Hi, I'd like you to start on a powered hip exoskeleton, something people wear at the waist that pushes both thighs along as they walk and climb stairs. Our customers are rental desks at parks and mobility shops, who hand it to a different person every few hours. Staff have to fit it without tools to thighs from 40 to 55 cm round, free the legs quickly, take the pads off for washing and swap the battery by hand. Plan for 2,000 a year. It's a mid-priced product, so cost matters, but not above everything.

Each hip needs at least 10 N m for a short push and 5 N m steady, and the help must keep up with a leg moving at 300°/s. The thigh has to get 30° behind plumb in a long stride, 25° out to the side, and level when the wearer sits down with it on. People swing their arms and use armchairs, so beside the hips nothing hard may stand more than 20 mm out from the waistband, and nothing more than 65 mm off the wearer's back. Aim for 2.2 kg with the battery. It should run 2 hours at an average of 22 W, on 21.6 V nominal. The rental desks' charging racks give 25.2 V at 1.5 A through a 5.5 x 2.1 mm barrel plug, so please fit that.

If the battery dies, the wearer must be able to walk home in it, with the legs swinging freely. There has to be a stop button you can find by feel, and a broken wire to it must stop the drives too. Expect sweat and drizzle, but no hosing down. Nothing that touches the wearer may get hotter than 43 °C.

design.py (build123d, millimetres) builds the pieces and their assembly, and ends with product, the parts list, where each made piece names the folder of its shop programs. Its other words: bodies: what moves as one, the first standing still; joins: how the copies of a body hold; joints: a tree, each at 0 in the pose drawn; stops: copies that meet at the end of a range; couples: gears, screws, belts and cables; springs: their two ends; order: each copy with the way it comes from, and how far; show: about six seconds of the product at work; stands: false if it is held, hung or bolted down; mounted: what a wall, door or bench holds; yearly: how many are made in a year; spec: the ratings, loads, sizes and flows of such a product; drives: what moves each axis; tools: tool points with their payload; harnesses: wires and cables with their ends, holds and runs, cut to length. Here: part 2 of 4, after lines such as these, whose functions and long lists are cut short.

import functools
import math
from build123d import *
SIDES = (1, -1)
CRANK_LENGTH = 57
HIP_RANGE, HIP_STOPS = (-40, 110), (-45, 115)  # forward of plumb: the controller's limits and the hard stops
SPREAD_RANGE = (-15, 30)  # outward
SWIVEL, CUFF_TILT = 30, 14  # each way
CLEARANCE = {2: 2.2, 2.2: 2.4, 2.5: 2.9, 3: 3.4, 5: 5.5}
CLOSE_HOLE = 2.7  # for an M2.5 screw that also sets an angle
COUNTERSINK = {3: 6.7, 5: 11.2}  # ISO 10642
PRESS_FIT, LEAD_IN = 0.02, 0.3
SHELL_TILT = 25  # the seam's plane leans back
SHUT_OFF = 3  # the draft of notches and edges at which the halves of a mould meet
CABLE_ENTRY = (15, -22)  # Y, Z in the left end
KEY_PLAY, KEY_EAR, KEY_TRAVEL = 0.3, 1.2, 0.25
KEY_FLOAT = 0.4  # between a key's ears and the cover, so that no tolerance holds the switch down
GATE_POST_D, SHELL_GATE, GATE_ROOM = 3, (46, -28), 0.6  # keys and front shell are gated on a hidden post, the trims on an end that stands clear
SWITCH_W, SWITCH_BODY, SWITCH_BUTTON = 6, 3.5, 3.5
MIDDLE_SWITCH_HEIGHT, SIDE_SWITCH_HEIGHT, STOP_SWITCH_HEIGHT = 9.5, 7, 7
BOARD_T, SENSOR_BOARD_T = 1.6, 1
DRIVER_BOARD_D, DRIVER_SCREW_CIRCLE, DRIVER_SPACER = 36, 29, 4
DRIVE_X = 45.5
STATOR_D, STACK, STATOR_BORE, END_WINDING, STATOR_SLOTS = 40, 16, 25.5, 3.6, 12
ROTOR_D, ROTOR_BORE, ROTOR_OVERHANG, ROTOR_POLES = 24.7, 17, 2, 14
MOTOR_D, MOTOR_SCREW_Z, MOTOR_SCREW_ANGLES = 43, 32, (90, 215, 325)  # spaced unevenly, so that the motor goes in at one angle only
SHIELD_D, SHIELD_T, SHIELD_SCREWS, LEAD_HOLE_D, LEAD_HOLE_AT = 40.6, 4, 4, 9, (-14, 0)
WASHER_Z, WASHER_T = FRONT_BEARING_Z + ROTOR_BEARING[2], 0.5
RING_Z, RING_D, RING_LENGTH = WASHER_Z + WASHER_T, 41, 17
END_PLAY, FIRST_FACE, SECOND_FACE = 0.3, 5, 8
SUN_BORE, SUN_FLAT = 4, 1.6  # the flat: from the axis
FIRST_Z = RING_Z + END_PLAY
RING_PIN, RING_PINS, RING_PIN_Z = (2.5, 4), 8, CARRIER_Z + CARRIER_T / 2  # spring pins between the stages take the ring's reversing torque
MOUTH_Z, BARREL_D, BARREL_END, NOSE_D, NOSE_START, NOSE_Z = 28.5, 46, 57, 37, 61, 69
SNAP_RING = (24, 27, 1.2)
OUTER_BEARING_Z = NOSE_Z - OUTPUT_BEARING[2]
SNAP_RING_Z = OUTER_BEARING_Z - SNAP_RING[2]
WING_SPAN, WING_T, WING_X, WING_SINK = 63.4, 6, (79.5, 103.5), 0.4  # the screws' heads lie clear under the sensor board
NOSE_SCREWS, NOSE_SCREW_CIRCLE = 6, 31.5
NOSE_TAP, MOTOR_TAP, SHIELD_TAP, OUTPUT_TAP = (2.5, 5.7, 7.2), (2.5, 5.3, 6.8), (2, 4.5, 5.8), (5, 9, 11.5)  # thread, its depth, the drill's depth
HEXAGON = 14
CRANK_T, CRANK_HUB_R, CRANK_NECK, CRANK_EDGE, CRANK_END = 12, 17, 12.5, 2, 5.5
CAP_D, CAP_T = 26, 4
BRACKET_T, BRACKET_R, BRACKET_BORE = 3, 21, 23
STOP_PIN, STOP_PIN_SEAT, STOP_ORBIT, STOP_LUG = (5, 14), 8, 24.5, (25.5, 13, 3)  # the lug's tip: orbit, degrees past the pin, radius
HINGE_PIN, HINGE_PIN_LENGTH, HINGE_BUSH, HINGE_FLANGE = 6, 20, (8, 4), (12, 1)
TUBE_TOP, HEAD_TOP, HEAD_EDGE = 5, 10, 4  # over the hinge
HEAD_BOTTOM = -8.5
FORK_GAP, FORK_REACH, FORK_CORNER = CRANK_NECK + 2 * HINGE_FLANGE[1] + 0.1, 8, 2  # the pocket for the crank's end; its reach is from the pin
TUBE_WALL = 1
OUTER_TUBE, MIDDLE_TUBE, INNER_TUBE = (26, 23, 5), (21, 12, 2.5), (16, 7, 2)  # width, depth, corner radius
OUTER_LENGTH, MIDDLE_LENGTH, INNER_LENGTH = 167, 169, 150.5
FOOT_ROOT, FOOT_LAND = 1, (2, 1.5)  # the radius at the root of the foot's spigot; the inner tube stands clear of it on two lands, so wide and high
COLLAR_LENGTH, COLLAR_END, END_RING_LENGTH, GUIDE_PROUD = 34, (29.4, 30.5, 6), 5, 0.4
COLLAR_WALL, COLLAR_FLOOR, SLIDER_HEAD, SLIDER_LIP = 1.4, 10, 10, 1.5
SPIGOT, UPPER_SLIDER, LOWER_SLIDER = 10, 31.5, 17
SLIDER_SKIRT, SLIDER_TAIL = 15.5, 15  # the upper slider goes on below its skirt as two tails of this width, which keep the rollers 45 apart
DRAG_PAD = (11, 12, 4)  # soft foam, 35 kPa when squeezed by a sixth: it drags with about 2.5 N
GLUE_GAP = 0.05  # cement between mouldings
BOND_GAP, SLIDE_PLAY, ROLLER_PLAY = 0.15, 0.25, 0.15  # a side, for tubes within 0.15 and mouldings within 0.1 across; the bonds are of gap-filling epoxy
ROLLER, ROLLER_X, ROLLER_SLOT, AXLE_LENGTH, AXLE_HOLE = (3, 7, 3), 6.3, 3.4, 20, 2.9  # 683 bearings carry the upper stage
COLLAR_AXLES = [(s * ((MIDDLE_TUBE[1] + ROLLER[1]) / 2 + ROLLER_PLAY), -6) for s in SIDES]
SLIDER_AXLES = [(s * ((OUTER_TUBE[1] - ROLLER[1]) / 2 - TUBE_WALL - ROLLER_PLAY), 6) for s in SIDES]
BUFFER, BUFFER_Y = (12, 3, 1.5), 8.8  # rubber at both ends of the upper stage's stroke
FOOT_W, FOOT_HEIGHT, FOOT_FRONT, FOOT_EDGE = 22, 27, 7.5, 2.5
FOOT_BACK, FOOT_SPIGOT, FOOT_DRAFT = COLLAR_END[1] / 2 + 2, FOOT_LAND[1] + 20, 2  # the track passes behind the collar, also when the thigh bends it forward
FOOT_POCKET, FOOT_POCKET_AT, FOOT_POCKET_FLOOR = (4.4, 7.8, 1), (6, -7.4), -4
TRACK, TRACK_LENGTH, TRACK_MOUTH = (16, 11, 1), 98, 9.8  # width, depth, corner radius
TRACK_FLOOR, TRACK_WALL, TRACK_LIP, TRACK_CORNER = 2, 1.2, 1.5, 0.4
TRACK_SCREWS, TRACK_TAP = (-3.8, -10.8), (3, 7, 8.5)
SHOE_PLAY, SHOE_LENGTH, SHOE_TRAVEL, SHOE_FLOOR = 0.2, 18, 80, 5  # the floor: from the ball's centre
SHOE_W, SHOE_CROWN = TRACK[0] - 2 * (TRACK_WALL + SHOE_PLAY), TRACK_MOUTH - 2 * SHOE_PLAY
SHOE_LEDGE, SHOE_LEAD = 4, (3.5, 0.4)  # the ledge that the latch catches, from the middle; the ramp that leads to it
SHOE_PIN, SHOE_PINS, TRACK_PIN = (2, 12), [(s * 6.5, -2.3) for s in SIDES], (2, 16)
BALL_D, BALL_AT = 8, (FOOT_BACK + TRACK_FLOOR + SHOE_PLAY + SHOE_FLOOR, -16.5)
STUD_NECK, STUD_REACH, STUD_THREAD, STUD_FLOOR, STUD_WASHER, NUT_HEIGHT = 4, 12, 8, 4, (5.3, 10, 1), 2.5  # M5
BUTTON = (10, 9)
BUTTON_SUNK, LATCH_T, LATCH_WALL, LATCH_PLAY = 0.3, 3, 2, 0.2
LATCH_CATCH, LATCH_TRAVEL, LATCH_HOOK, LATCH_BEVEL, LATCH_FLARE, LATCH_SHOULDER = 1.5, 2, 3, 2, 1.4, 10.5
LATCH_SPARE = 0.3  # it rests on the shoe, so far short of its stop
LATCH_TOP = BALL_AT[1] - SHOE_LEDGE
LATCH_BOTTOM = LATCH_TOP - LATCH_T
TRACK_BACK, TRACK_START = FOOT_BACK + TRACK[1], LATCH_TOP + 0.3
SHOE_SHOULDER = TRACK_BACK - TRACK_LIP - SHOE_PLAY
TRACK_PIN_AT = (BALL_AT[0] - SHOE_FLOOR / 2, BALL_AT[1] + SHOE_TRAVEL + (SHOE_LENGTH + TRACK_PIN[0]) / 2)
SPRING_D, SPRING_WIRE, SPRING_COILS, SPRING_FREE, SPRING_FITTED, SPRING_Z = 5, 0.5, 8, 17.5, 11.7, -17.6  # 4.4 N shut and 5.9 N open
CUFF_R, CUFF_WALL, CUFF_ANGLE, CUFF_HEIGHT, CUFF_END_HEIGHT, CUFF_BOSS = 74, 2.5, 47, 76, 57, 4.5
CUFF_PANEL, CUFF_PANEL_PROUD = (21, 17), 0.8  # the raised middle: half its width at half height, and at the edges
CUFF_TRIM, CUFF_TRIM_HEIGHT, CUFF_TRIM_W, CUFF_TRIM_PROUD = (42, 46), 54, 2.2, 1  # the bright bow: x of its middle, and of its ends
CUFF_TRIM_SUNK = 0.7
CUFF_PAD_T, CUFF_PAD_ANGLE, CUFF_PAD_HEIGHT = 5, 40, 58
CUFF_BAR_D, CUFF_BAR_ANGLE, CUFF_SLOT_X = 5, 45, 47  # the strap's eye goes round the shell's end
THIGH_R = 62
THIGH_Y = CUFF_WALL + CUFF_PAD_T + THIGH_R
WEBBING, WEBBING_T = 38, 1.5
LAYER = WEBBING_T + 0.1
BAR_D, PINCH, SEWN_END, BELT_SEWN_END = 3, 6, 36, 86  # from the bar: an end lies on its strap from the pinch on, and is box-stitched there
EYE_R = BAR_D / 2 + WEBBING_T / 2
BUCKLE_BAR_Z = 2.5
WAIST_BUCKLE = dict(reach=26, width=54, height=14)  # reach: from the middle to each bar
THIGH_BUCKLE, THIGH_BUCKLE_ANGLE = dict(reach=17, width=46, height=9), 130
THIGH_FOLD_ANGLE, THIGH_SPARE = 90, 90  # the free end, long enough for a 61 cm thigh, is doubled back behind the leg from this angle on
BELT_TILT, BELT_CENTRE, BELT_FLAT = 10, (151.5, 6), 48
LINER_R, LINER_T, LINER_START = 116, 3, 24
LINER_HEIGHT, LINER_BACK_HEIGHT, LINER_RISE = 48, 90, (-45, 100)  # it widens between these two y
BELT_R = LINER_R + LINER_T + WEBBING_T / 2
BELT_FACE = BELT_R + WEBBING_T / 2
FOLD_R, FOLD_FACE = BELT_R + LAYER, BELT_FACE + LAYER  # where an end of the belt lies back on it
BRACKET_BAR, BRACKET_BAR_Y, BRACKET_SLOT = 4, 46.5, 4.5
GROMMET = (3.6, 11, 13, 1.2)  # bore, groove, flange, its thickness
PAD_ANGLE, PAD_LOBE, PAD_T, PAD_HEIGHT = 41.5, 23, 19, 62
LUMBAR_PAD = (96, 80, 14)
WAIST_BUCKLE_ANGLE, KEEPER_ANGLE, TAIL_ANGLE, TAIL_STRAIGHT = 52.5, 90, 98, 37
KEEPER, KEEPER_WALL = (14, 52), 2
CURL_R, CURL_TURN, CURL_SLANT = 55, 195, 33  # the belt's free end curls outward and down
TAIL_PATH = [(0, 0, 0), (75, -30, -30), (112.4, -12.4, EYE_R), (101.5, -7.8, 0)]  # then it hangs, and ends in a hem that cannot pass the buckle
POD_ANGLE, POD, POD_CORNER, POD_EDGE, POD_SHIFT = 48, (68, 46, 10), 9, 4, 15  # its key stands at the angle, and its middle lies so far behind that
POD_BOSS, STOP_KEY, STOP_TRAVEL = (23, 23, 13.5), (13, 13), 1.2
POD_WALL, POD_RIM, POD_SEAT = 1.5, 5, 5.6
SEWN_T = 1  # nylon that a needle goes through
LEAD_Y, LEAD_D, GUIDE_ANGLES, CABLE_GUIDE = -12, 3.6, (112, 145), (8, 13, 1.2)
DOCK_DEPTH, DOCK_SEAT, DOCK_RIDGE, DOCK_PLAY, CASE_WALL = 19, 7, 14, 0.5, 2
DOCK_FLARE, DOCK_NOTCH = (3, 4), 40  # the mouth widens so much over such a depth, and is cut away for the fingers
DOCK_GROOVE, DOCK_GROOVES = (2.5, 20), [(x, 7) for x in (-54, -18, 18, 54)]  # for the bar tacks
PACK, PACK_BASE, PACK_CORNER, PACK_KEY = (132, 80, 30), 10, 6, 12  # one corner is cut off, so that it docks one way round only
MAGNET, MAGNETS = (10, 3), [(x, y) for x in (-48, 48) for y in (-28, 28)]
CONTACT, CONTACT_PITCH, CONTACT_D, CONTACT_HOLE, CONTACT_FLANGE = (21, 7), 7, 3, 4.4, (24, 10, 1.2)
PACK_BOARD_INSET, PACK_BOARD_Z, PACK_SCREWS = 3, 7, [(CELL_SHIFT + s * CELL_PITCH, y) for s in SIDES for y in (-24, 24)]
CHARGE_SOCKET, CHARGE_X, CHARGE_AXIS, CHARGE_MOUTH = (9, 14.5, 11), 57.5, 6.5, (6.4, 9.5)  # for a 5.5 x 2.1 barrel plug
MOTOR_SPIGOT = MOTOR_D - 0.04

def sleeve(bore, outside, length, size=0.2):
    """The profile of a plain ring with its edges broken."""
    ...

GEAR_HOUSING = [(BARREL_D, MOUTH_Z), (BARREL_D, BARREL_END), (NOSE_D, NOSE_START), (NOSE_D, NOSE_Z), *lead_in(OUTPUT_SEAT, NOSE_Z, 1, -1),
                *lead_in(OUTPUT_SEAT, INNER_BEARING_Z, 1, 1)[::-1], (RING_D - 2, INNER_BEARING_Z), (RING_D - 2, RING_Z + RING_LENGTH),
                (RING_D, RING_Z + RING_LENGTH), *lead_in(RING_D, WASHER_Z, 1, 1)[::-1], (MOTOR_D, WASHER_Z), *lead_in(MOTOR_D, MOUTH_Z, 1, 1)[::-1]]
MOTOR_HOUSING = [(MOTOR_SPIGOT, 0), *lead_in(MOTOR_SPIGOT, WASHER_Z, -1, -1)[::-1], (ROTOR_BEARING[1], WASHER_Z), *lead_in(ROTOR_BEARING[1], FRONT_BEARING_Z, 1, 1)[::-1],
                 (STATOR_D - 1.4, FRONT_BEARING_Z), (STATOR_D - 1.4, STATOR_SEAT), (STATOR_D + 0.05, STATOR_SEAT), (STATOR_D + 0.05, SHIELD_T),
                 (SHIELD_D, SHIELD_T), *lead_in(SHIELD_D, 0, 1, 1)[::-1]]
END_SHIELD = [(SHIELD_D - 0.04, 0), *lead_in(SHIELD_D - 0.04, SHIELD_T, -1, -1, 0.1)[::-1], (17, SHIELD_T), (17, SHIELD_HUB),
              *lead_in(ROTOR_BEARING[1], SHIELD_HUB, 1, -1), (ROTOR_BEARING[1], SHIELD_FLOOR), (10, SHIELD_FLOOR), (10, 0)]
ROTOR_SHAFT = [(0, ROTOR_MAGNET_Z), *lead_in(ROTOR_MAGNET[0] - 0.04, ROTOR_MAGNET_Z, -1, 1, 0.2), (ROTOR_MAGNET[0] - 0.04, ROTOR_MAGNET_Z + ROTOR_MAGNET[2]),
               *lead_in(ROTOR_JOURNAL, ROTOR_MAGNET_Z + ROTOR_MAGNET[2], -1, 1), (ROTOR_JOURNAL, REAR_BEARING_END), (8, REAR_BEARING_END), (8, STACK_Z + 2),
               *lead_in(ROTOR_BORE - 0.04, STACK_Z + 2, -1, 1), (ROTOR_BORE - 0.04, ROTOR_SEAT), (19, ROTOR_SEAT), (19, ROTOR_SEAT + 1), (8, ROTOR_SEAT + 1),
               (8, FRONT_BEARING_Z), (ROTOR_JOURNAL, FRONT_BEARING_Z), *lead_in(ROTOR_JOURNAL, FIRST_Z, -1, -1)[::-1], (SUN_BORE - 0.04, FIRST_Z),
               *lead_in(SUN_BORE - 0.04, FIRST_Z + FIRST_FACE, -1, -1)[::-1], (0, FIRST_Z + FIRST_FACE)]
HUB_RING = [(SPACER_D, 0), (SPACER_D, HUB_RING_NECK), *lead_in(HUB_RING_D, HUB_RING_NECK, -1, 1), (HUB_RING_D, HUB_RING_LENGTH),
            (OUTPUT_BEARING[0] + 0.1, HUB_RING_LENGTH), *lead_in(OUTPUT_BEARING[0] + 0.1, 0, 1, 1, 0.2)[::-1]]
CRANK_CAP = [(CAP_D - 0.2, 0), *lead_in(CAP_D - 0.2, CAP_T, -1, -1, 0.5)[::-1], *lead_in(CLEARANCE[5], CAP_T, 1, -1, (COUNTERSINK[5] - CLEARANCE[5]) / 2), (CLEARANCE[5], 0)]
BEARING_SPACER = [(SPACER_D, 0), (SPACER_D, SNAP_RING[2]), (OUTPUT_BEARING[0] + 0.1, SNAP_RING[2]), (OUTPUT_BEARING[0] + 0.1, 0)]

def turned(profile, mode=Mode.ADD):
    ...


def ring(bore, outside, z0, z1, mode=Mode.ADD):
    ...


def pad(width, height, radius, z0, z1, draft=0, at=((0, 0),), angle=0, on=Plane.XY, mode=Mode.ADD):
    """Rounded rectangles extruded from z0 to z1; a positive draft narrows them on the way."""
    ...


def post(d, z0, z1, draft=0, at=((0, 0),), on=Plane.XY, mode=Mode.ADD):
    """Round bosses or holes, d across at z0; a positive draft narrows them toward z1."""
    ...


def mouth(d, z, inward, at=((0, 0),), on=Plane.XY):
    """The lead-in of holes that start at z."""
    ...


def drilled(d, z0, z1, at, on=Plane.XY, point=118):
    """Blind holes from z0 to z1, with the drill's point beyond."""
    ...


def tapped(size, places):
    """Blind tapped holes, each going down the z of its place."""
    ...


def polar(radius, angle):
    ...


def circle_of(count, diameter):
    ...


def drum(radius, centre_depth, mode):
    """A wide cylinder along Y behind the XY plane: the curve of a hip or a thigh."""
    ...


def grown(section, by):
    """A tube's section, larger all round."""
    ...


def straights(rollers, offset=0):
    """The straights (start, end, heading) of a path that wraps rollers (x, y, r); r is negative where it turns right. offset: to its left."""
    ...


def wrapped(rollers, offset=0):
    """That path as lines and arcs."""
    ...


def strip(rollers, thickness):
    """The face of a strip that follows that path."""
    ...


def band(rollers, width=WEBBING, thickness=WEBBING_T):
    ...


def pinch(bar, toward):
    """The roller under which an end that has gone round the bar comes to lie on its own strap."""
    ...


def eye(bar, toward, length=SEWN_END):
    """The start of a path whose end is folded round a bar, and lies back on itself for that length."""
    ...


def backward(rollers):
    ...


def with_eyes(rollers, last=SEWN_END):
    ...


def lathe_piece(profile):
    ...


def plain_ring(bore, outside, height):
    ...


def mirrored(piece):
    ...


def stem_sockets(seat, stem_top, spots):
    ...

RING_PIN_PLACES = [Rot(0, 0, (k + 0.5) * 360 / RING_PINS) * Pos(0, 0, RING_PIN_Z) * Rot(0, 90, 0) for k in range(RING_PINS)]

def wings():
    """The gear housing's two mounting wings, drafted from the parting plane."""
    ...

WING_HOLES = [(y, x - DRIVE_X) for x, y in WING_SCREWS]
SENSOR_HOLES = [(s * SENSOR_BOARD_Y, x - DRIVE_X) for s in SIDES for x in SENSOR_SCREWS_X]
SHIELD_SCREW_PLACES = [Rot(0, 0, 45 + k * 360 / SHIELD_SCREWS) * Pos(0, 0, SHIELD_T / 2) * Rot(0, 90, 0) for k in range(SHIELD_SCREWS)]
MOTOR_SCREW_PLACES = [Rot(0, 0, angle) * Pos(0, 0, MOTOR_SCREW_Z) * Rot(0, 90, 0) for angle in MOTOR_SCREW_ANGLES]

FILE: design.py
def make_gear_housing():
    with BuildPart() as housing:
        turned(GEAR_HOUSING)
        wings()
        for place in MOTOR_SCREW_PLACES:
            post(CLOSE_HOLE, 0, BARREL_D / 2 + 1, on=Plane(place), mode=Mode.SUBTRACT)
        ring(*SNAP_RING[:2], SNAP_RING_Z, OUTER_BEARING_Z, Mode.SUBTRACT)
        post(CLEARANCE[3], -WING_T / 2, WING_T / 2, at=WING_HOLES, on=Plane.XZ, mode=Mode.SUBTRACT)
        post(COUNTERSINK[3] + 2 * WING_SINK, -WING_T / 2, 0, 45, WING_HOLES, Plane.XZ, Mode.SUBTRACT)
        post(2, -WING_T / 2, WING_T / 2, at=SENSOR_HOLES, on=Plane.XZ, mode=Mode.SUBTRACT)  # M2
        for place in RING_PIN_PLACES:
            post(RING_PIN[0], 0, BARREL_D, on=Plane(place), mode=Mode.SUBTRACT)
        tapped(NOSE_TAP, [Pos(x, y, NOSE_Z) for x, y in circle_of(NOSE_SCREWS, NOSE_SCREW_CIRCLE)])
    return housing.part


def make_motor_housing():
    with BuildPart() as housing:
        turned(MOTOR_HOUSING)
        for place in SHIELD_SCREW_PLACES:
            post(CLEARANCE[2], 0, MOTOR_D, on=Plane(place), mode=Mode.SUBTRACT)
        tapped(MOTOR_TAP, [place * Pos(0, 0, MOTOR_SPIGOT / 2) for place in MOTOR_SCREW_PLACES])
    return housing.part


def make_end_shield():
    with BuildPart() as shield:
        turned(END_SHIELD)
        post(LEAD_HOLE_D, 0, SHIELD_T, at=[LEAD_HOLE_AT], mode=Mode.SUBTRACT)
        post(2, 0, SHIELD_T, at=circle_of(3, DRIVER_SCREW_CIRCLE), mode=Mode.SUBTRACT)  # M2
        tapped(SHIELD_TAP, [place * Pos(0, 0, SHIELD_D / 2) for place in SHIELD_SCREW_PLACES])
    return shield.part


def make_rotor_shaft():
    with BuildPart() as shaft:
        turned(ROTOR_SHAFT)
        pad(SUN_BORE, SUN_BORE, 0, FIRST_Z, FIRST_Z + FIRST_FACE, at=[(SUN_FLAT + SUN_BORE / 2, 0)], mode=Mode.SUBTRACT)
    return shaft.part


def make_thrust_washer():
    return plain_ring(11, RING_D - 0.3, WASHER_T)


def make_snap_ring():
    with BuildPart() as clip:
        ring(*SNAP_RING[:2], 0, SNAP_RING[2])
        pad(SNAP_RING[0], 6, 0, 0, SNAP_RING[2], at=[(SNAP_RING[0] / 2, 0)], mode=Mode.SUBTRACT)
    return clip.part


def make_bearing_spacer():
    return lathe_piece(BEARING_SPACER)


def make_hub_ring():
    return lathe_piece(HUB_RING)


def make_crank_cap():
    return lathe_piece(CRANK_CAP)


def make_motor_stator():
    with BuildPart() as stator:
        ring(STATOR_BORE, STATOR_D, 0, STACK)
        with Locations((0, 0, STACK / 2)), PolarLocations(STATOR_BORE / 2, STATOR_SLOTS):
            Box(2.4, 1.2, STACK, mode=Mode.SUBTRACT)  # slot mouths
    return stator.part


def make_motor_winding():
    with BuildPart() as winding:
        ring(STATOR_BORE + 1, STATOR_D - 3, 0, END_WINDING)
        chamfer(winding.edges().group_by(Axis.Z)[-1], 1)
        with Locations((0, 0, END_WINDING)), PolarLocations(STATOR_D * 0.4, STATOR_SLOTS, 180 / STATOR_SLOTS):
            Box(8, 0.8, 1.5 * END_WINDING, mode=Mode.SUBTRACT)  # between the coils
    return winding.part


def make_motor_rotor():
    with BuildPart() as rotor:
        ring(ROTOR_BORE, ROTOR_D, -ROTOR_OVERHANG, STACK + ROTOR_OVERHANG)
        with Locations((0, 0, STACK / 2)), PolarLocations(ROTOR_D / 2, ROTOR_POLES):
            Box(4, 0.5, 2 * STACK, mode=Mode.SUBTRACT)  # between the magnets
    return rotor.part


def bearing_rings(bore, outside, width):
    split = bore + 0.32 * (outside - bore)
    return lathe_piece(sleeve(bore, split, width)), lathe_piece(sleeve(split + 0.4, outside, width))


BRACKET_TURN = 90 - SHELL_TILT - BELT_TILT  # from the belt's direction to the seam's


def stop_lug(hip, beyond):
    """The notch in which the crank's pin lands at that angle of the hip, and the tip of the lug beyond it."""
    angle, (orbit, past, radius) = -90 - BELT_TILT - hip, STOP_LUG
    return [(*polar(STOP_ORBIT, angle), -STOP_PIN[0] / 2), (*polar(orbit, angle + beyond * past), radius)][::beyond]


def make_belt_bracket():
    """Holds the outer bearing in, leads the belt's pull into the gear housing, and stops the crank short of the belt and its lead. X runs back along the belt."""
    back, height = BRACKET_BAR_Y + BRACKET_BAR / 2, WEBBING + 1
    middle, (upper, lower) = (back, BELT_CENTRE[1], 0), ((back - 6, BELT_CENTRE[1] + s * (height / 2 - 2), 6) for s in SIDES)
    with BuildPart() as bracket:
        with BuildSketch():
            with BuildLine():
                add(wrapped([middle, upper, *stop_lug(HIP_STOPS[1], -1), (0, 0, BRACKET_R), *stop_lug(HIP_STOPS[0], 1), lower, middle]))
            make_face()
            Circle(BRACKET_BORE / 2, mode=Mode.SUBTRACT)
            with Locations((back - BRACKET_BAR - BRACKET_SLOT / 2, BELT_CENTRE[1])):
                RectangleRounded(BRACKET_SLOT, height, 0.5, mode=Mode.SUBTRACT)  # for two layers of 38 mm webbing
            with PolarLocations(NOSE_SCREW_CIRCLE / 2, NOSE_SCREWS, BRACKET_TURN):
                Circle(CLEARANCE[2.5] / 2, mode=Mode.SUBTRACT)
            with Locations(Rot(0, 0, BRACKET_TURN) * Pos(*CABLE_ENTRY)):
                Circle(GROMMET[1] / 2, mode=Mode.SUBTRACT)  # the lead's plug passes
        extrude(amount=BRACKET_T)
    return bracket.part


def make_grommet():
    bore, groove, flange, thick = GROMMET
    with BuildPart() as grommet:
        turned([(d, z - thick) for d, z in sleeve(bore, flange, BRACKET_T + 2 * thick, 0.5)])
        ring(groove, flange, 0, BRACKET_T, Mode.SUBTRACT)
    return grommet.part


# ---------------------------------------------------------------- Crank and strut
def slope_foot(angle):
    """How far above the hinge the pocket's end begins to slope, for the crank's face to lie on it at that angle."""
    a = math.radians(abs(angle))
    return (FORK_REACH * math.cos(a) - CRANK_T / 2) / math.sin(a)


def crank_outline():
    end, neck = -CRANK_LENGTH - CRANK_END, CRANK_NECK / 2
    flank = [(neck - 2.5, end + 2.5, 2.5), (neck + 10, -46.5, -10), (0, -28.5, 14)]
    with BuildSketch() as outline:
        with BuildLine():
            add(wrapped([(0, end, 0), *flank, (0, 0, CRANK_HUB_R), *[(-x, y, r) for x, y, r in flank[::-1]], (0, end, 0)]))
        make_face()
    return outline.sketch


def make_crank():
    with BuildPart() as crank:
        extrude(crank_outline(), CRANK_T, dir=(0, 0, 1))
        fillet(crank.edges().filter_by(Plane.XY), CRANK_EDGE)
        post(CAP_D, CRANK_T - CAP_T, CRANK_T, mode=Mode.SUBTRACT)
        with BuildSketch():
            RegularPolygon(HEXAGON / 2, 6, major_radius=False)
        extrude(amount=CRANK_T, mode=Mode.SUBTRACT)
        chamfer(crank.faces().sort_by(Axis.Z)[0].inner_wires()[0].edges(), LEAD_IN)
        post(HINGE_PIN - PRESS_FIT, -CRANK_NECK, CRANK_NECK, at=[(-CRANK_LENGTH, CRANK_T / 2)], on=Plane.YZ, mode=Mode.SUBTRACT)
        mouth(HINGE_PIN, CRANK_NECK / 2, -1, [(-CRANK_LENGTH, CRANK_T / 2)], Plane.YZ)
        drilled(STOP_PIN[0] - 0.2, 0, STOP_PIN_SEAT + 0.6, [(0, -STOP_ORBIT)], point=140)
        post(STOP_PIN[0] - PRESS_FIT, 0, STOP_PIN_SEAT, at=[(0, -STOP_ORBIT)], mode=Mode.SUBTRACT)
        mouth(STOP_PIN[0], 0, 1, [(0, -STOP_ORBIT)])
    return crank.part


def make_strut_head():
    """A plug in the outer tube, which covers the pin. The crank's faces meet the pocket's two sloping ends, which stop the leg's spread; +X is the outer side."""
    with BuildPart() as head:
        pad(*OUTER_TUBE, TUBE_TOP, HEAD_TOP)
        fillet(head.edges().group_by(Axis.Z)[-1], HEAD_EDGE)
        pad(*grown(OUTER_TUBE, -TUBE_WALL - BOND_GAP), HEAD_BOTTOM, TUBE_TOP)
        chamfer(head.edges().group_by(Axis.Z)[0], LEAD_IN)
        post(HINGE_BUSH[0], -OUTER_TUBE[1], OUTER_TUBE[1], on=Plane.XZ, mode=Mode.SUBTRACT)
        pad(2 * FORK_REACH, FORK_GAP, FORK_CORNER, HEAD_BOTTOM, HEAD_TOP, mode=Mode.SUBTRACT)
        for angle in SPREAD_RANGE:
            with BuildSketch(Plane.XY.offset(slope_foot(angle))):
                RectangleRounded(2 * FORK_REACH, FORK_GAP, FORK_CORNER)
            extrude(amount=2 * HEAD_TOP, dir=Vector(0, 0, 1).rotate(Axis.Y, angle), mode=Mode.SUBTRACT)
    return head.part


def make_hinge_bush():
    with BuildPart() as bush:
        turned(sleeve(HINGE_PIN + 0.04, *HINGE_BUSH, LEAD_IN))
        ring(HINGE_PIN + 1, HINGE_FLANGE[0], 0, HINGE_FLANGE[1])
    return bush.part


def tube(section, length):
    with BuildPart() as piece:
        pad(*section, -length, 0)
        pad(*grown(section, -TUBE_WALL), -length, 0, mode=Mode.SUBTRACT)
    return piece.part


def make_outer_tube():
    return tube(OUTER_TUBE, OUTER_LENGTH)


def make_middle_tube():
    return tube(MIDDLE_TUBE, MIDDLE_LENGTH)


def make_inner_tube():
    return tube(INNER_TUBE, INNER_LENGTH)


def roller_slots(length, z0, z1, ys=(0,)):
    """Room for the rollers; the slot between them only cores the piece out."""
    pad(ROLLER_SLOT, length, 0.5, z0, z1, -0.5, [(k * ROLLER_X, y) for k in (-1, 0, 1) for y in ys], mode=Mode.SUBTRACT)


def with_axle_holes(moulding, axles):
    with BuildPart() as piece:
        add(moulding)
        drilled(AXLE_HOLE, AXLE_LENGTH, -AXLE_LENGTH / 2, axles, Plane.YZ)
    return piece.part


def guide_play(section, way):
    """A section with running play: fore and aft it stands clear, so that only the rollers bear."""
    width, depth, corner = grown(section, way * SLIDE_PLAY)
    return width, depth + 2 * way * ROLLER_PLAY, corner


def collar_moulding():
    top = COLLAR_LENGTH - COLLAR_FLOOR
    with BuildPart() as collar:
        for section, z in ((COLLAR_END, -COLLAR_FLOOR), (grown(OUTER_TUBE, COLLAR_WALL), top)):
            with BuildSketch(Plane.XY.offset(z)):
                RectangleRounded(*section)
        loft(ruled=True)
        pad(*grown(OUTER_TUBE, BOND_GAP), 0, top, -0.5, mode=Mode.SUBTRACT)
        pad(*guide_play(MIDDLE_TUBE, 1), 0, -COLLAR_FLOOR, -0.5, mode=Mode.SUBTRACT)
        roller_slots(2 * COLLAR_AXLES[0][0] + ROLLER[1] + 0.6, -2, -COLLAR_FLOOR)
        pad(2.2, 4.5, 1, -2, -COLLAR_FLOOR, -0.5, [(s * (AXLE_LENGTH / 2 + 2), t * BUFFER_Y) for s in SIDES for t in SIDES], mode=Mode.SUBTRACT)  # cores out the corners
    return collar.part


def make_collar():
    """A ferrule bonded over the outer tube's end (z = 0); the middle tube runs between the four rollers under its floor."""
    return with_axle_holes(collar_moulding(), COLLAR_AXLES)


def slider_moulding():
    with BuildPart() as shoe:
        for end in (SLIDER_HEAD, -UPPER_SLIDER):
            pad(*guide_play(grown(OUTER_TUBE, -TUBE_WALL), -1), 0, end, 0.5)
        pad(*grown(MIDDLE_TUBE, BOND_GAP), 0, -UPPER_SLIDER, -0.5, mode=Mode.SUBTRACT)
        roller_slots(OUTER_TUBE[1], 2, SLIDER_HEAD)
        roller_slots(4, 0, -UPPER_SLIDER, [s * (MIDDLE_TUBE[1] / 2 + 4.5) for s in SIDES])
        pad(SLIDER_TAIL, 2 * OUTER_TUBE[1], 0, -SLIDER_SKIRT, -UPPER_SLIDER, -1, [(s * SLIDER_TAIL, 0) for s in SIDES], mode=Mode.SUBTRACT)
    return shoe.part


def make_upper_slider():
    """A cap bonded over the middle tube's upper end (z = 0); its four rollers run in the outer tube."""
    return with_axle_holes(slider_moulding(), SLIDER_AXLES)


def soft_pad(size):
    with BuildPart() as piece:
        pad(*size[:2], 1, 0, size[2])
    return piece.part


def make_buffer():
    return soft_pad(BUFFER)


def make_drag_pad():
    return soft_pad(DRAG_PAD)


def make_end_ring():
    """A bush bonded into the middle tube's lower end (z = 0), in which the inner tube slides; its bore is narrowest half way down its flange."""
    with BuildPart() as bush:
        pad(*grown(MIDDLE_TUBE, GUIDE_PROUD), 0, -END_RING_LENGTH, 0.5)
        chamfer(bush.edges().group_by(Axis.Z)[0], 0.8)
        pad(*grown(MIDDLE_TUBE, -TUBE_WALL - BOND_GAP), 0, SPIGOT, 0.5)
        for end in (SPIGOT, -END_RING_LENGTH):
            pad(*grown(INNER_TUBE, SLIDE_PLAY), -END_RING_LENGTH / 2, end, -0.5, mode=Mode.SUBTRACT)
    return bush.part


def make_lower_slider():
    """A cap bonded over the inner tube's upper end (z = 0). Its pad keeps this stage at the wearer's length, so that the rolling one takes the stroke of each step."""
    top = SLIDER_LIP + DRAG_PAD[2]
    with BuildPart() as shoe:
        pad(*grown(MIDDLE_TUBE, -TUBE_WALL - SLIDE_PLAY), -LOWER_SLIDER, top, 0.5)
        chamfer(shoe.edges().group_by(Axis.Z)[-1], 0.5)
        pad(DRAG_PAD[0] + 0.2, DRAG_PAD[1], 0, SLIDER_LIP, top, -0.5, mode=Mode.SUBTRACT)
        pad(*grown(INNER_TUBE, BOND_GAP), 0, -LOWER_SLIDER, -0.5, mode=Mode.SUBTRACT)
    return shoe.part


FOOT_REAR = Plane(origin=(0, 0, 0), x_dir=(-1, 0, 0), z_dir=(0, 1, 0))  # sketches (toward -x, up), extruded toward the thigh
LATCH_WINDOW = SHOE_W + 2 * SHOE_PLAY
LATCH_FORK, HOOK_Y = LATCH_WINDOW + 2 * LATCH_WALL, SHOE_SHOULDER - LATCH_CATCH


def foot_pockets(mode=Mode.SUBTRACT):
    """They core the foot out on both sides of the web that the track is screwed to."""
    pad(*FOOT_POCKET, FOOT_POCKET_FLOOR, FOOT_BACK + 1, -FOOT_DRAFT, [(s * FOOT_POCKET_AT[0], FOOT_POCKET_AT[1]) for s in SIDES], on=FOOT_REAR, mode=mode)


def foot_casting():
    width, depth, _ = grown(INNER_TUBE, -TUBE_WALL - BOND_GAP)
    with BuildPart() as spigot:
        for toward in SIDES:
            pad(width, FOOT_SPIGOT + 2, 1, 0, toward * depth / 2, FOOT_DRAFT, [(0, FOOT_SPIGOT / 2 - 1)], on=FOOT_REAR)
        chamfer(spigot.edges().group_by(Axis.Y)[0] + spigot.edges().group_by(Axis.Y)[-1], 0.5)
    with BuildPart() as casting:
        for reach in (FOOT_BACK, -FOOT_FRONT):
            pad(FOOT_W, FOOT_HEIGHT, FOOT_EDGE + 0.5, 0, reach, FOOT_DRAFT / 2, [(0, -FOOT_HEIGHT / 2)], on=FOOT_REAR)
        fillet(casting.edges().group_by(Axis.Y)[0], FOOT_EDGE)
        add(spigot.part)
        for toward in SIDES:
            pad(INNER_TUBE[0], 2 * FOOT_LAND[1], 0, 0, toward * FOOT_LAND[0] / 2, FOOT_DRAFT, on=FOOT_REAR)
        fillet([edge for edge in casting.edges() if all(abs(v.X) <= width / 2 and abs(v.Y) < depth and abs(v.Z) < 0.1 for v in edge.vertices())], FOOT_ROOT)
        foot_pockets()
        for reach in (FOOT_BACK + 1, -FOOT_FRONT - 1):  # the latch's way is narrowest at the parting
            pad(*grown((*BUTTON, 0), LATCH_PLAY), 0, reach, -FOOT_DRAFT, [(0, LATCH_BOTTOM + BUTTON[1] / 2)], on=FOOT_REAR, mode=Mode.SUBTRACT)
        pad(*grown((LATCH_FORK, LATCH_T, 0), LATCH_PLAY), LATCH_SHOULDER - LATCH_SPARE, FOOT_BACK + 1, -2 * FOOT_DRAFT, [(0, LATCH_TOP - LATCH_T / 2)], on=FOOT_REAR, mode=Mode.SUBTRACT)
    return casting.part


def make_foot():
    """A block bonded into the inner tube: it carries the cuff's track, and the latch slides through it."""
    with BuildPart() as block:
        add(foot_casting())
        tapped(TRACK_TAP, [FOOT_REAR.location * Pos(0, z, FOOT_BACK) for z in TRACK_SCREWS])
    return block.part


def hook_bevel(mode=Mode.SUBTRACT):
    with BuildSketch(Plane.YZ) as wedge:
        with Locations((HOOK_Y, LATCH_BOTTOM)):
            Polygon((-2, -1), (LATCH_BEVEL + 1, -1), (-0.5, LATCH_BEVEL + 0.5), align=None)
    extrude(wedge.sketch, LATCH_WINDOW / 2, both=True, mode=mode)


def make_latch():
    """The button ends in a fork under the track, whose two hooks lie below the shoe's ledges. The shoe's pull is square to its travel and cannot open it; from below, the shoe pushes it back by its bevels."""
    front, back, seat, end = BUTTON_SUNK - FOOT_FRONT, FOOT_BACK - LATCH_TRAVEL, FOOT_BACK - SPRING_FITTED, HOOK_Y + LATCH_HOOK
    top, trough = LATCH_BOTTOM + BUTTON[1], SPRING_D + 0.6

    def block(width, y0, y1, radius, z0, z1, draft, mode=Mode.ADD):
        pad(width, y1 - y0, radius, z0, z1, draft, [(0, (y0 + y1) / 2)], mode=mode)

    with BuildPart() as slide:
        block(BUTTON[0], front, back, 1, LATCH_BOTTOM, top, 0.5)
        block(LATCH_FORK, LATCH_SHOULDER, end, 1, LATCH_BOTTOM, LATCH_TOP, 0.5)
        block(trough, front + LATCH_WALL, seat - LATCH_WALL, 0.6, LATCH_TOP, top, -1, Mode.SUBTRACT)
        block(trough, seat, FOOT_BACK, 0.3, LATCH_TOP, top, -0.5, Mode.SUBTRACT)  # for the spring
        block(LATCH_WINDOW, back + TRACK_FLOOR - LATCH_PLAY, HOOK_Y, 0.2, LATCH_BOTTOM, LATCH_TOP, 0, Mode.SUBTRACT)
        block(TRACK_MOUTH, HOOK_Y - 1, end + 1, 0, LATCH_BOTTOM, LATCH_TOP, 0, Mode.SUBTRACT)
        with BuildSketch(Plane.XY.offset(LATCH_BOTTOM)):  # the mouth flares for the neck of a swivelled stud
            with Locations((0, end - LATCH_FLARE)):
                Trapezoid(TRACK_MOUTH + 2 * LATCH_HOOK, LATCH_HOOK, 45, rotation=180, align=(Align.CENTER, Align.MAX))
        extrude(amount=LATCH_T, mode=Mode.SUBTRACT)
        hook_bevel()
    return slide.part


def track_section():
    width, depth, corner = TRACK
    with BuildSketch() as profile:
        with Locations((0, FOOT_BACK + depth / 2)):
            RectangleRounded(width, depth, corner)
        with Locations((0, FOOT_BACK + TRACK_FLOOR)):
            RectangleRounded(width - 2 * TRACK_WALL, depth - TRACK_FLOOR - TRACK_LIP, TRACK_CORNER, align=(Align.CENTER, Align.MIN), mode=Mode.SUBTRACT)
            Rectangle(TRACK_MOUTH, depth, align=(Align.CENTER, Align.MIN), mode=Mode.SUBTRACT)
        fillet([v for v in profile.vertices() if math.isclose(abs(v.X), TRACK_MOUTH / 2) and v.Y > SHOE_SHOULDER], TRACK_CORNER)
    return profile.sketch


def make_cuff_track():
    """A channel that stands up from the foot, between strut and thigh. When the tubes are shut, the cuff goes on up it, so that the wearer can sit and squat"""
    screws = [(0, z) for z in TRACK_SCREWS]
    with BuildPart() as track:
        extrude(Pos(0, 0, TRACK_START) * track_section(), TRACK_LENGTH, dir=(0, 0, 1))
        post(CLEARANCE[3], FOOT_BACK, FOOT_BACK + TRACK_FLOOR, at=screws, on=FOOT_REAR, mode=Mode.SUBTRACT)
        post(COUNTERSINK[3], FOOT_BACK + TRACK_FLOOR, FOOT_BACK, 45, screws, FOOT_REAR, Mode.SUBTRACT)
        post(TRACK_PIN[0], -TRACK[0], TRACK[0], at=[TRACK_PIN_AT], on=Plane.YZ, mode=Mode.SUBTRACT)
    return track.part


def ball_seat(mode=Mode.SUBTRACT):
    """The ball's socket in a half of the shoe, and the flared slot in which the stud's neck swings."""
    flare = [(STUD_NECK / 2 + SHOE_PLAY + y * math.tan(math.radians(CUFF_TILT + 1)), y) for y in (1.5, 6)]
    with BuildSketch() as slot:
        Polygon(*flare, *[(-x, y) for x, y in flare[::-1]], align=None)
    extrude(slot.sketch, SHOE_CROWN / 2, taper=3, mode=mode)
    Sphere(BALL_D / 2 + 0.1, rotation=(0, 0, 90), mode=mode)

def make_shoe_half():
    """Two are pinned together round the cuff's ball and run in the track. About the ball's centre: x along the track, y toward the thigh, z from the joint"""
    end, (ramp, drop) = SHOE_LENGTH / 2, SHOE_LEAD
    crown, shoulder, land = (y - BALL_AT[0] for y in (TRACK_BACK, SHOE_SHOULDER, HOOK_Y))
    nose = [(end - 1, -SHOE_FLOOR), (end, 1 - SHOE_FLOOR), (end, land - drop)]
    with BuildPart() as shoe:
        for edge, width in (([(end - ramp, land), (SHOE_LEDGE, land), (SHOE_LEDGE, shoulder)], SHOE_W), ([(end - ramp, crown)], SHOE_CROWN)):
            with BuildSketch():
                Polygon(*nose, *edge, *[(-x, y) for x, y in (nose + edge)[::-1]], align=None)
            extrude(amount=width / 2, taper=0.5)
        chamfer(shoe.edges().group_by(Axis.Z)[-1], LEAD_IN)
        ball_seat()
        post(SHOE_PIN[0], 0, SHOE_W / 2, at=SHOE_PINS, mode=Mode.SUBTRACT)
    return shoe.part


def make_latch_spring():
    return plain_ring(SPRING_D - 2 * SPRING_WIRE, SPRING_D, SPRING_FITTED)


# ---------------------------------------------------------------- Cuff
def make_ball_stud():
    with BuildPart() as stud:
        Sphere(BALL_D / 2)
        turned([(0, 0), (STUD_NECK, 0), (STUD_NECK, 3.5 - STUD_REACH), (5, 2.5 - STUD_REACH), (5, -STUD_REACH - STUD_THREAD), (0, -STUD_REACH - STUD_THREAD)])
        with BuildSketch(Plane.XY.offset(-STUD_REACH)):
            RegularPolygon(3.5, 6, major_radius=False)
        extrude(amount=2.5)
    return stud.part


def on_cuff(radius, angle):
    """A point of the cuff's plan: x across, y back from its front."""
    return radius * math.sin(math.radians(angle)), CUFF_R - radius * math.cos(math.radians(angle))


CUFF_BAR = on_cuff(CUFF_R - CUFF_WALL / 2, CUFF_BAR_ANGLE)


def cuff_bow(larger=0):
    """The bright bow near the cuff's end at +x, or its groove."""
    (middle, ends), reach = CUFF_TRIM, CUFF_TRIM_HEIGHT / 2
    with BuildPart() as bow:
        with BuildSketch():
            SlotArc(Edge.make_three_point_arc((ends, -reach), (middle, 0), (ends, reach)), CUFF_TRIM_W + 2 * larger)
            if larger:  # room for the gate's vestige
                with Locations(*[(ends, s * (reach + GATE_ROOM)) for s in SIDES]):
                    Circle(CUFF_TRIM_W / 2)
        extrude(amount=30, dir=(0, 0, -1))
        drum(CUFF_R + CUFF_TRIM_PROUD, CUFF_R, Mode.INTERSECT)
        drum(CUFF_R - CUFF_TRIM_SUNK, CUFF_R, Mode.SUBTRACT)
    return bow.part


def make_cuff_shell():
    half_width, groove = on_cuff(CUFF_R, CUFF_ANGLE)[0], cuff_bow(0.1)
    with BuildPart() as panel:
        with BuildSketch(Plane.XY.offset(-10)):
            with BuildLine():
                for s in SIDES:
                    ThreePointArc((s * CUFF_PANEL[1], -CUFF_HEIGHT / 2 - 1), (s * CUFF_PANEL[0], 0), (s * CUFF_PANEL[1], CUFF_HEIGHT / 2 + 1))
                    Line((-CUFF_PANEL[1], s * (CUFF_HEIGHT / 2 + 1)), (CUFF_PANEL[1], s * (CUFF_HEIGHT / 2 + 1)))
            make_face()
        extrude(amount=12, dir=(0, 0, 1))
        drum(CUFF_R + CUFF_PANEL_PROUD, CUFF_R, Mode.INTERSECT)
        drum(CUFF_R, CUFF_R, Mode.ADD)
    with BuildPart() as shell:
        with BuildSketch(Plane.XY.offset(-30)):
            with BuildLine():
                for s in SIDES:
                    ThreePointArc((-half_width, s * CUFF_END_HEIGHT / 2), (0, s * CUFF_HEIGHT / 2), (half_width, s * CUFF_END_HEIGHT / 2))
                    Line((s * half_width, -CUFF_END_HEIGHT / 2), (s * half_width, CUFF_END_HEIGHT / 2))
            make_face()
            fillet(vertices(), 5)
        extrude(amount=32, dir=(0, 0, 1))
        add(panel.part, mode=Mode.INTERSECT)
        post(14, CUFF_BOSS, -CUFF_WALL, -8)
        drum(CUFF_R - CUFF_WALL, CUFF_R, Mode.SUBTRACT)
        pad(20, WEBBING + 1, 0.5, -CUFF_BAR[1] - CUFF_BAR_D, 0, -0.5, [(s * (CUFF_SLOT_X + 10), 0) for s in SIDES], mode=Mode.SUBTRACT)
        post(CUFF_BAR_D, -WEBBING / 2 - 4, WEBBING / 2 + 4, at=[(s * CUFF_BAR[0], -CUFF_BAR[1]) for s in SIDES], on=Plane.XZ)
        with BuildSketch(Plane.XY.offset(CUFF_BOSS - STUD_FLOOR)):  # pocket for the nut, ISO 4035 M5
            RegularPolygon(4.1, 6, major_radius=False)
        extrude(amount=-6, taper=-1, mode=Mode.SUBTRACT)
        post(5.2, 0, CUFF_BOSS, mode=Mode.SUBTRACT)
        add([groove, mirrored(groove)], mode=Mode.SUBTRACT)
    return shell.part


def make_cuff_trim():
    return cuff_bow()


def round_about(centre, side, angle, radius):
    """A place on an upright cylinder, that angle from the front toward that side: z points out, y up."""
    out = Vector(side * math.sin(math.radians(angle)), -math.cos(math.radians(angle)))
    return Plane(origin=Vector(*centre) + out * radius, x_dir=(-out.Y, out.X, 0), z_dir=out).location


def roller(place, along, out, radius):
    spot = (place * Pos(along, 0, out)).position
    return spot.X, spot.Y, radius


THIGH_BUCKLE_PLACE = round_about((0, THIGH_Y), 1, THIGH_BUCKLE_ANGLE, THIGH_R)


def thigh_strap_path(way):
    """From the cuff's outer (1) or inner (-1) end round the thigh to the buckle."""
    return [(way * CUFF_BAR[0], CUFF_BAR[1], way * (CUFF_BAR_D + WEBBING_T) / 2), (0, THIGH_Y, way * (THIGH_R + WEBBING_T / 2)),
            roller(THIGH_BUCKLE_PLACE, -way * THIGH_BUCKLE["reach"], BUCKLE_BAR_Z, -way * EYE_R)]


THIGH_LOCK, SPARE_R = pinch(*backward(thigh_strap_path(-1))[:2]), THIGH_R + WEBBING_T / 2 + LAYER
SPARE_PATH = [*backward([THIGH_LOCK]), (0, THIGH_Y, SPARE_R), roller(round_about((0, THIGH_Y), -1, THIGH_FOLD_ANGLE, SPARE_R), PINCH + 2, EYE_R, -EYE_R)]
OUTER_STRAP_PATH, INNER_STRAP_PATH = with_eyes(thigh_strap_path(1)), with_eyes(thigh_strap_path(-1) + SPARE_PATH, THIGH_SPARE)


def make_outer_thigh_strap():
    return band(OUTER_STRAP_PATH)


def make_inner_thigh_strap():
    return band(INNER_STRAP_PATH)


CUFF_PAD_R = CUFF_R - CUFF_WALL - CUFF_PAD_T / 2
CUFF_PAD_PATH = [roller(round_about((0, CUFF_R), -1, CUFF_PAD_ANGLE, CUFF_PAD_R), -1, 0, 0), (0, CUFF_R, CUFF_PAD_R),
                 roller(round_about((0, CUFF_R), 1, CUFF_PAD_ANGLE, CUFF_PAD_R), 1, 0, 0)]


def make_cuff_pad():
    return band(CUFF_PAD_PATH, CUFF_PAD_HEIGHT, CUFF_PAD_T)


def buckle_bar(x):
    """A bar for 38 mm webbing on two arms."""
    pad(8, 3, 1, BUCKLE_BAR_Z - 2, BUCKLE_BAR_Z + 2, at=[(x - math.copysign(2, x), s * (WEBBING / 2 + 2)) for s in SIDES])
    post(BAR_D, -WEBBING / 2 - 1, WEBBING / 2 + 1, at=[(x, BUCKLE_BAR_Z)], on=Plane.XZ)


def buckle_socket(reach, width, height):
    with BuildPart() as socket:
        pad(2 * reach - 11, width, 0.25 * height, 0, height, at=[(-1.5, 0)])
        fillet(socket.edges().group_by(Axis.Z)[-1], 0.22 * height)
        pad(0.5 * reach, width + 3, 1, 0.35 * height, 0.65 * height)  # release sliders
        pad(2 * reach - 12, WEBBING - 8, 0, 1, 4, at=[(3, 0)], mode=Mode.SUBTRACT)
        buckle_bar(-reach)
    return socket.part


def buckle_tongue(reach, place, lock):
    """With a ladder lock: the loaded strap presses its own free end against the second bar."""
    x, _, z = (place.inverse() * Pos(*lock[:2])).position
    with BuildPart() as tongue:
        pad(2 * reach - 16, WEBBING - 8.2, 1, 1.1, 3.9, at=[(2, 0)])
        pad(3, WEBBING + 7, 1, BUCKLE_BAR_Z - 2, BUCKLE_BAR_Z + 2, at=[(reach - 5.5, 0)])
        buckle_bar(reach)
        pad(x - reach + 2, 3, 1, z - 2, z + 2, at=[((x + reach) / 2 + 1, s * (WEBBING / 2 + 2)) for s in SIDES])
        post(BAR_D, -WEBBING / 2 - 1, WEBBING / 2 + 1, at=[(x, z)], on=Plane.XZ)
    return tongue.part


# ---------------------------------------------------------------- Belt
def on_belt(side, angle, radius=BELT_FACE):
    return round_about((side * BELT_FLAT, 0), side, angle, radius)


def bracket_bar(side):
    return side * (DRIVE_X + NOSE_Z + BRACKET_T / 2), BRACKET_BAR_Y - BELT_CENTRE[0], -side * (math.hypot(BRACKET_BAR, BRACKET_T) / 2 + WEBBING_T / 2 + 0.05)


WAIST_BUCKLE_PLACE = on_belt(-1, WAIST_BUCKLE_ANGLE, LINER_R + LINER_T)
LINER_MID = LINER_R + LINER_T / 2
LINER_PATH = [roller(on_belt(1, LINER_START, LINER_MID), -1, 0, 0), (BELT_FLAT, 0, LINER_MID), (-BELT_FLAT, 0, LINER_MID), roller(on_belt(-1, LINER_START, LINER_MID), 1, 0, 0)]
BELT_BAR, TAB_BAR = (roller(WAIST_BUCKLE_PLACE, s * WAIST_BUCKLE["reach"], BUCKLE_BAR_Z, -EYE_R) for s in (-1, 1))
BELT_LOCK = pinch(*backward([(-BELT_FLAT, 0, BELT_R), BELT_BAR]))
CURL = on_belt(-1, TAIL_ANGLE, FOLD_R) * Rot(-90, 0, 180) * Pos(TAIL_STRAIGHT, 0) * Rot(0, -CURL_SLANT, 0)  # z along the curl's axis, y toward it
CURL_DROP = CURL_R * math.radians(CURL_TURN) * math.tan(math.radians(CURL_SLANT))
CURL_END = CURL * Pos(0, CURL_R, -CURL_DROP) * Rot(0, 0, CURL_TURN) * Pos(0, -CURL_R)
BELT_PATH = [*eye(bracket_bar(1), (BELT_FLAT, 0, BELT_R), BELT_SEWN_END), (BELT_FLAT, 0, BELT_R), (-BELT_FLAT, 0, BELT_R),
             BELT_BAR, *backward([BELT_LOCK]), (-BELT_FLAT, 0, -FOLD_R), roller(CURL, 0, 0, 0)]


def lapped_loop(first, second):
    """A clockwise loop round two bars that stand too close for two eyes: its ends overlap along both sides and round the first bar, and are bar-tacked through all four layers."""
    (x, y, radius), outer = second, (*first[:2], first[2] - LAYER)
    heading = straights([second, first])[0][2]
    second = x - LAYER / 2 * math.sin(heading), y + LAYER / 2 * math.cos(heading), radius - LAYER / 2
    start, end = straights([second, outer], -LAYER)[0][0], straights([first, second], LAYER)[0][1]
    return [(start.X, start.Y, 0), first, second, outer, (end.X, end.Y, 0)]


TAB_PATH = lapped_loop(*backward([bracket_bar(-1)]), TAB_BAR)


def make_liner():
    edge = [(-2 * LINER_R, LINER_HEIGHT / 2), (LINER_RISE[0], LINER_HEIGHT / 2), (LINER_RISE[1], LINER_BACK_HEIGHT / 2), (2 * LINER_R, LINER_BACK_HEIGHT / 2)]
    with BuildPart() as liner:
        extrude(strip(LINER_PATH, LINER_T), LINER_BACK_HEIGHT, both=True)
        with BuildSketch(Plane.YZ):
            Polygon(*[(y, -z) for y, z in edge], *edge[::-1], align=None)
        extrude(amount=2 * LINER_R, both=True, mode=Mode.INTERSECT)
    return liner.part


def make_belt():
    """One length of webbing: from the left bracket round the back, through the buckle's ladder lock and the keeper, to the free end by which it is drawn tight."""
    slant, helix = Rot(0, CURL_SLANT, 0), Helix(CURL_DROP * 360 / CURL_TURN, CURL_DROP, CURL_R, lefthand=True)
    with BuildPart() as hanging:
        add(CURL_END * slant * band([(-WEBBING, 0, 0), *TAIL_PATH[1:]]))
        split(bisect_by=Plane(CURL_END * Plane.YZ.location))
    with BuildPart() as belt:
        add(band([*BELT_PATH[:-1], roller(CURL * slant, WEBBING / 2, 0, 0)]))
        with Locations(CURL):
            Box(WEBBING, 2 * WEBBING_T, 2 * WEBBING, align=(Align.MIN, Align.CENTER, Align.CENTER), mode=Mode.SUBTRACT)
        with BuildSketch(Plane(CURL * Plane.YZ.location)):
            Rectangle(WEBBING_T, WEBBING / math.cos(math.radians(CURL_SLANT)))
        sweep(path=CURL * Pos(0, CURL_R) * Rot(180, 0, 90) * helix, is_frenet=True)
        add(hanging.part)
    return belt.part


def make_buckle_tab():
    return band(TAB_PATH)


def make_hip_pad():
    """Three soft lobes on the liner's curve."""
    # Lobes from the middle, share of the thickness, share of the height
    rows = [(0, 1, 1), (0.17, 1, 1), (0.34, 0.93, 0.98), (0.5, 0.72, 0.92), (0.66, 0.93, 0.98), (0.83, 1, 1), (1, 1, 1), (1.17, 1, 0.99), (1.32, 0.95, 0.93), (1.44, 0.8, 0.81), (1.5, 0.55, 0.64)]
    with BuildPart() as cushion:
        for lobes, thick, high in [(-a, t, h) for a, t, h in rows[:0:-1]] + rows:
            with BuildSketch(Plane(Pos(0, 0, -LINER_R) * Rot(0, lobes * PAD_LOBE, 0) * Pos(0, 0, LINER_R - thick * PAD_T / 2) * Rot(0, 90, 0))):
                RectangleRounded(thick * PAD_T, high * PAD_HEIGHT, 0.46 * thick * PAD_T)
        loft()
    return cushion.part


def make_lumbar_pad():
    with BuildPart() as cushion:
        pad(*LUMBAR_PAD[:2], 20, 0, LUMBAR_PAD[2], 5)
        fillet(cushion.edges().group_by(Axis.Z)[-1], 9)
    return cushion.part


def keeper_tunnel(larger=0, mode=Mode.SUBTRACT):
    pad(3 * KEEPER[0], WEBBING + 1 + 2 * larger, 0, 0, 2 * LAYER + 0.1 + larger, SHUT_OFF, mode=mode)


def make_keeper():
    """A loop sewn on the liner, through which the belt's free end runs."""
    with BuildPart() as loop:
        pad(KEEPER[0], WEBBING + 1 + 2 * KEEPER_WALL, 1.8, 0, 2 * LAYER + KEEPER_WALL, 1)
        fillet(loop.edges().group_by(Axis.Z)[-1], 1.5)
        pad(*KEEPER, 4, 0, SEWN_T, 1)
        keeper_tunnel()
    return loop.part


def pod_outline(inset, draft=1):
    pad(*grown((*POD[:2], POD_CORNER), -inset), -POD_BOSS[2], POD_BOSS[2], draft, [(POD_SHIFT, 0)])


def pod_body(inset=0):
    """The pod as a solid, smaller all round by inset: a rounded block on the belt's curve, with a square boss round its key."""
    with BuildPart() as body:
        pod_outline(inset)
        drum(FOLD_FACE + POD[2] - inset, FOLD_FACE, Mode.INTERSECT)
        fillet(body.faces().sort_by(Axis.Z)[-1].edges(), POD_EDGE - inset)
        pad(*grown((*POD_BOSS[:2], 3.5), -inset), POD_BOSS[2] - inset, 0, -3)
    return body.part


def pod_notches(larger=0, mode=Mode.SUBTRACT):
    """The battery lead passes through."""
    with BuildSketch(Plane.YZ) as notch:
        with Locations((LEAD_Y, LEAD_D + 0.4 + larger)):
            Polygon(*[(s * (LEAD_D / 2 + 0.2 + larger + flare), -8 * flare) for s, flare in ((1, 1), (1, 0), (-1, 0), (-1, 1))], align=None)
    centre = Axis((0, 0, -FOLD_FACE), (0, 1, 0))
    revolve(notch.sketch.rotate(centre, -40), centre, 80, mode=mode)


def make_stop_pod():
    with BuildPart() as pod:
        add(pod_body())
        fillet(pod.edges().group_by(Axis.Z)[-1], 1.2)
        drum(FOLD_FACE, FOLD_FACE, Mode.SUBTRACT)
        add(pod_body(POD_WALL), mode=Mode.SUBTRACT)
        pad(STOP_KEY[0] + 2 * KEY_PLAY, STOP_KEY[1] + 2 * KEY_PLAY, 2, 0, POD_BOSS[2], mode=Mode.SUBTRACT)
        pod_notches()
    return pod.part


def switch_pedestal(inset=0, mode=Mode.ADD):
    pad(*grown((SWITCH_W, SWITCH_W, 1), 1 - inset), POD_SEAT - inset, -2, -2, mode=mode)


def make_pod_base():
    """It is sewn on the belt's lap above the lead and carries the switch; the pod is bonded over the rim of its other three sides."""
    with BuildPart() as room:
        pod_outline(2 * POD_WALL + 0.5, -1)
        drum(FOLD_FACE + SEWN_T, FOLD_FACE, Mode.SUBTRACT)
    with BuildPart() as base:
        pod_outline(POD_WALL + GLUE_GAP)
        drum(FOLD_FACE + POD_RIM, FOLD_FACE, Mode.INTERSECT)
        add(room.part, mode=Mode.SUBTRACT)
        switch_pedestal()
        switch_pedestal(POD_WALL, Mode.SUBTRACT)
        drum(FOLD_FACE, FOLD_FACE, Mode.SUBTRACT)
        split(bisect_by=Plane.ZX.offset(LEAD_Y + LEAD_D))
    return base.part


def make_stop_key():
    """The contact opens in the first third of its travel; only then does a flat hand land on the pod."""
    seat = POD_BOSS[2] - POD_WALL - KEY_FLOAT
    with BuildPart() as key:
        pad(*STOP_KEY, 1.8, seat, POD_BOSS[2] + STOP_TRAVEL)
        chamfer(key.edges().group_by(Axis.Z)[-1], 0.4)
        pad(STOP_KEY[0] + 3, STOP_KEY[1] + 3, 2, seat - KEY_EAR, seat)
        stem_sockets(seat, POD_SEAT + STOP_SWITCH_HEIGHT, [(0, 0)])
    return key.part


def make_cable_guide():
    length, width, wall = CABLE_GUIDE
    with BuildPart() as clip:
        pad(length, width, 1, 0, wall)
        pad(length, LEAD_D + 2 * wall + 0.2, 0.5, 0, LEAD_D + wall, 1)
        pad(2 * length, LEAD_D + 0.2, 0, 0, LEAD_D, 1, mode=Mode.SUBTRACT)
    return clip.part


# ---------------------------------------------------------------- Battery
def case_pad(inset, z0, z1, draft, mode=Mode.ADD):
    """The pack's outline with its cut corner, smaller all round by inset."""
    with BuildSketch(Plane.XY.offset(z0)) as outline:
        Rectangle(PACK[0] - 2 * inset, PACK[1] - 2 * inset)
        chamfer(outline.vertices().group_by(Axis.X)[-1].sort_by(Axis.Y)[-1], PACK_KEY - inset * (2 - math.sqrt(2)))
        fillet(outline.vertices(), PACK_CORNER - inset)
    extrude(outline.sketch, z1 - z0, taper=draft, mode=mode)


def dock_tunnel(larger=0, mode=Mode.SUBTRACT):
    """The lead's way from the contacts to the dock's left end, open toward the belt."""
    pad(PACK[0] / 2 + CONTACT[0] + 4 + 2 * larger, DOCK_RIDGE - 2 * CASE_WALL + 2 * larger, 1, 0, DOCK_SEAT - 0.4 - CASE_WALL + larger, 2, [(-PACK[0] / 4, LEAD_Y)], mode=mode)


def dock_tray(wall, floor):
    """The room for the pack with its flared mouth, larger all round by wall."""
    wider, depth = DOCK_FLARE
    case_pad(-DOCK_PLAY - wall, DOCK_DEPTH - depth, floor, 1)
    case_pad(-DOCK_PLAY - wall - wider, DOCK_DEPTH, DOCK_DEPTH - depth, math.degrees(math.atan2(wider, depth)))


def finger_notches(mode=Mode.SUBTRACT):
    pad(DOCK_NOTCH, 2 * PACK[1], 0, DOCK_SEAT, DOCK_DEPTH + 1, -10, mode=mode)


def make_dock():
    with BuildPart() as room:
        dock_tray(0, CASE_WALL)
        dock_tunnel(CASE_WALL)
        post(MAGNET[0] + 3.5, DOCK_SEAT, 0, -1, MAGNETS, mode=Mode.SUBTRACT)
    with BuildPart() as dock:
        dock_tray(CASE_WALL, 0)
        add(room.part, mode=Mode.SUBTRACT)
        dock_tunnel()
        finger_notches()
        pad(*DOCK_GROOVE, 1, SEWN_T, CASE_WALL, at=DOCK_GROOVES, mode=Mode.SUBTRACT)
        post(MAGNET[0] + 0.1, DOCK_SEAT - MAGNET[1], DOCK_SEAT, at=MAGNETS, mode=Mode.SUBTRACT)
        for (length, width), z in ((CONTACT, 1), (CONTACT_FLANGE[:2], DOCK_SEAT - CONTACT_FLANGE[2])):  # the contacts' flange lies on a ledge
            pad(length + 0.2, width + 0.2, 1, z, DOCK_SEAT, at=[(0, LEAD_Y)], mode=Mode.SUBTRACT)
    return dock.part


def socket_notch(z0, z1, mode=Mode.SUBTRACT):
    pad(CHARGE_SOCKET[0] + 0.4, 12, 0, z0, z1, -SHUT_OFF, [(CHARGE_X, -PACK[1] / 2)], mode=mode)


SOCKET_FLOOR, SOCKET_ROOF = PACK_BOARD_Z + BOARD_T - 0.2, PACK_BOARD_Z + BOARD_T + CHARGE_SOCKET[2] + 0.2
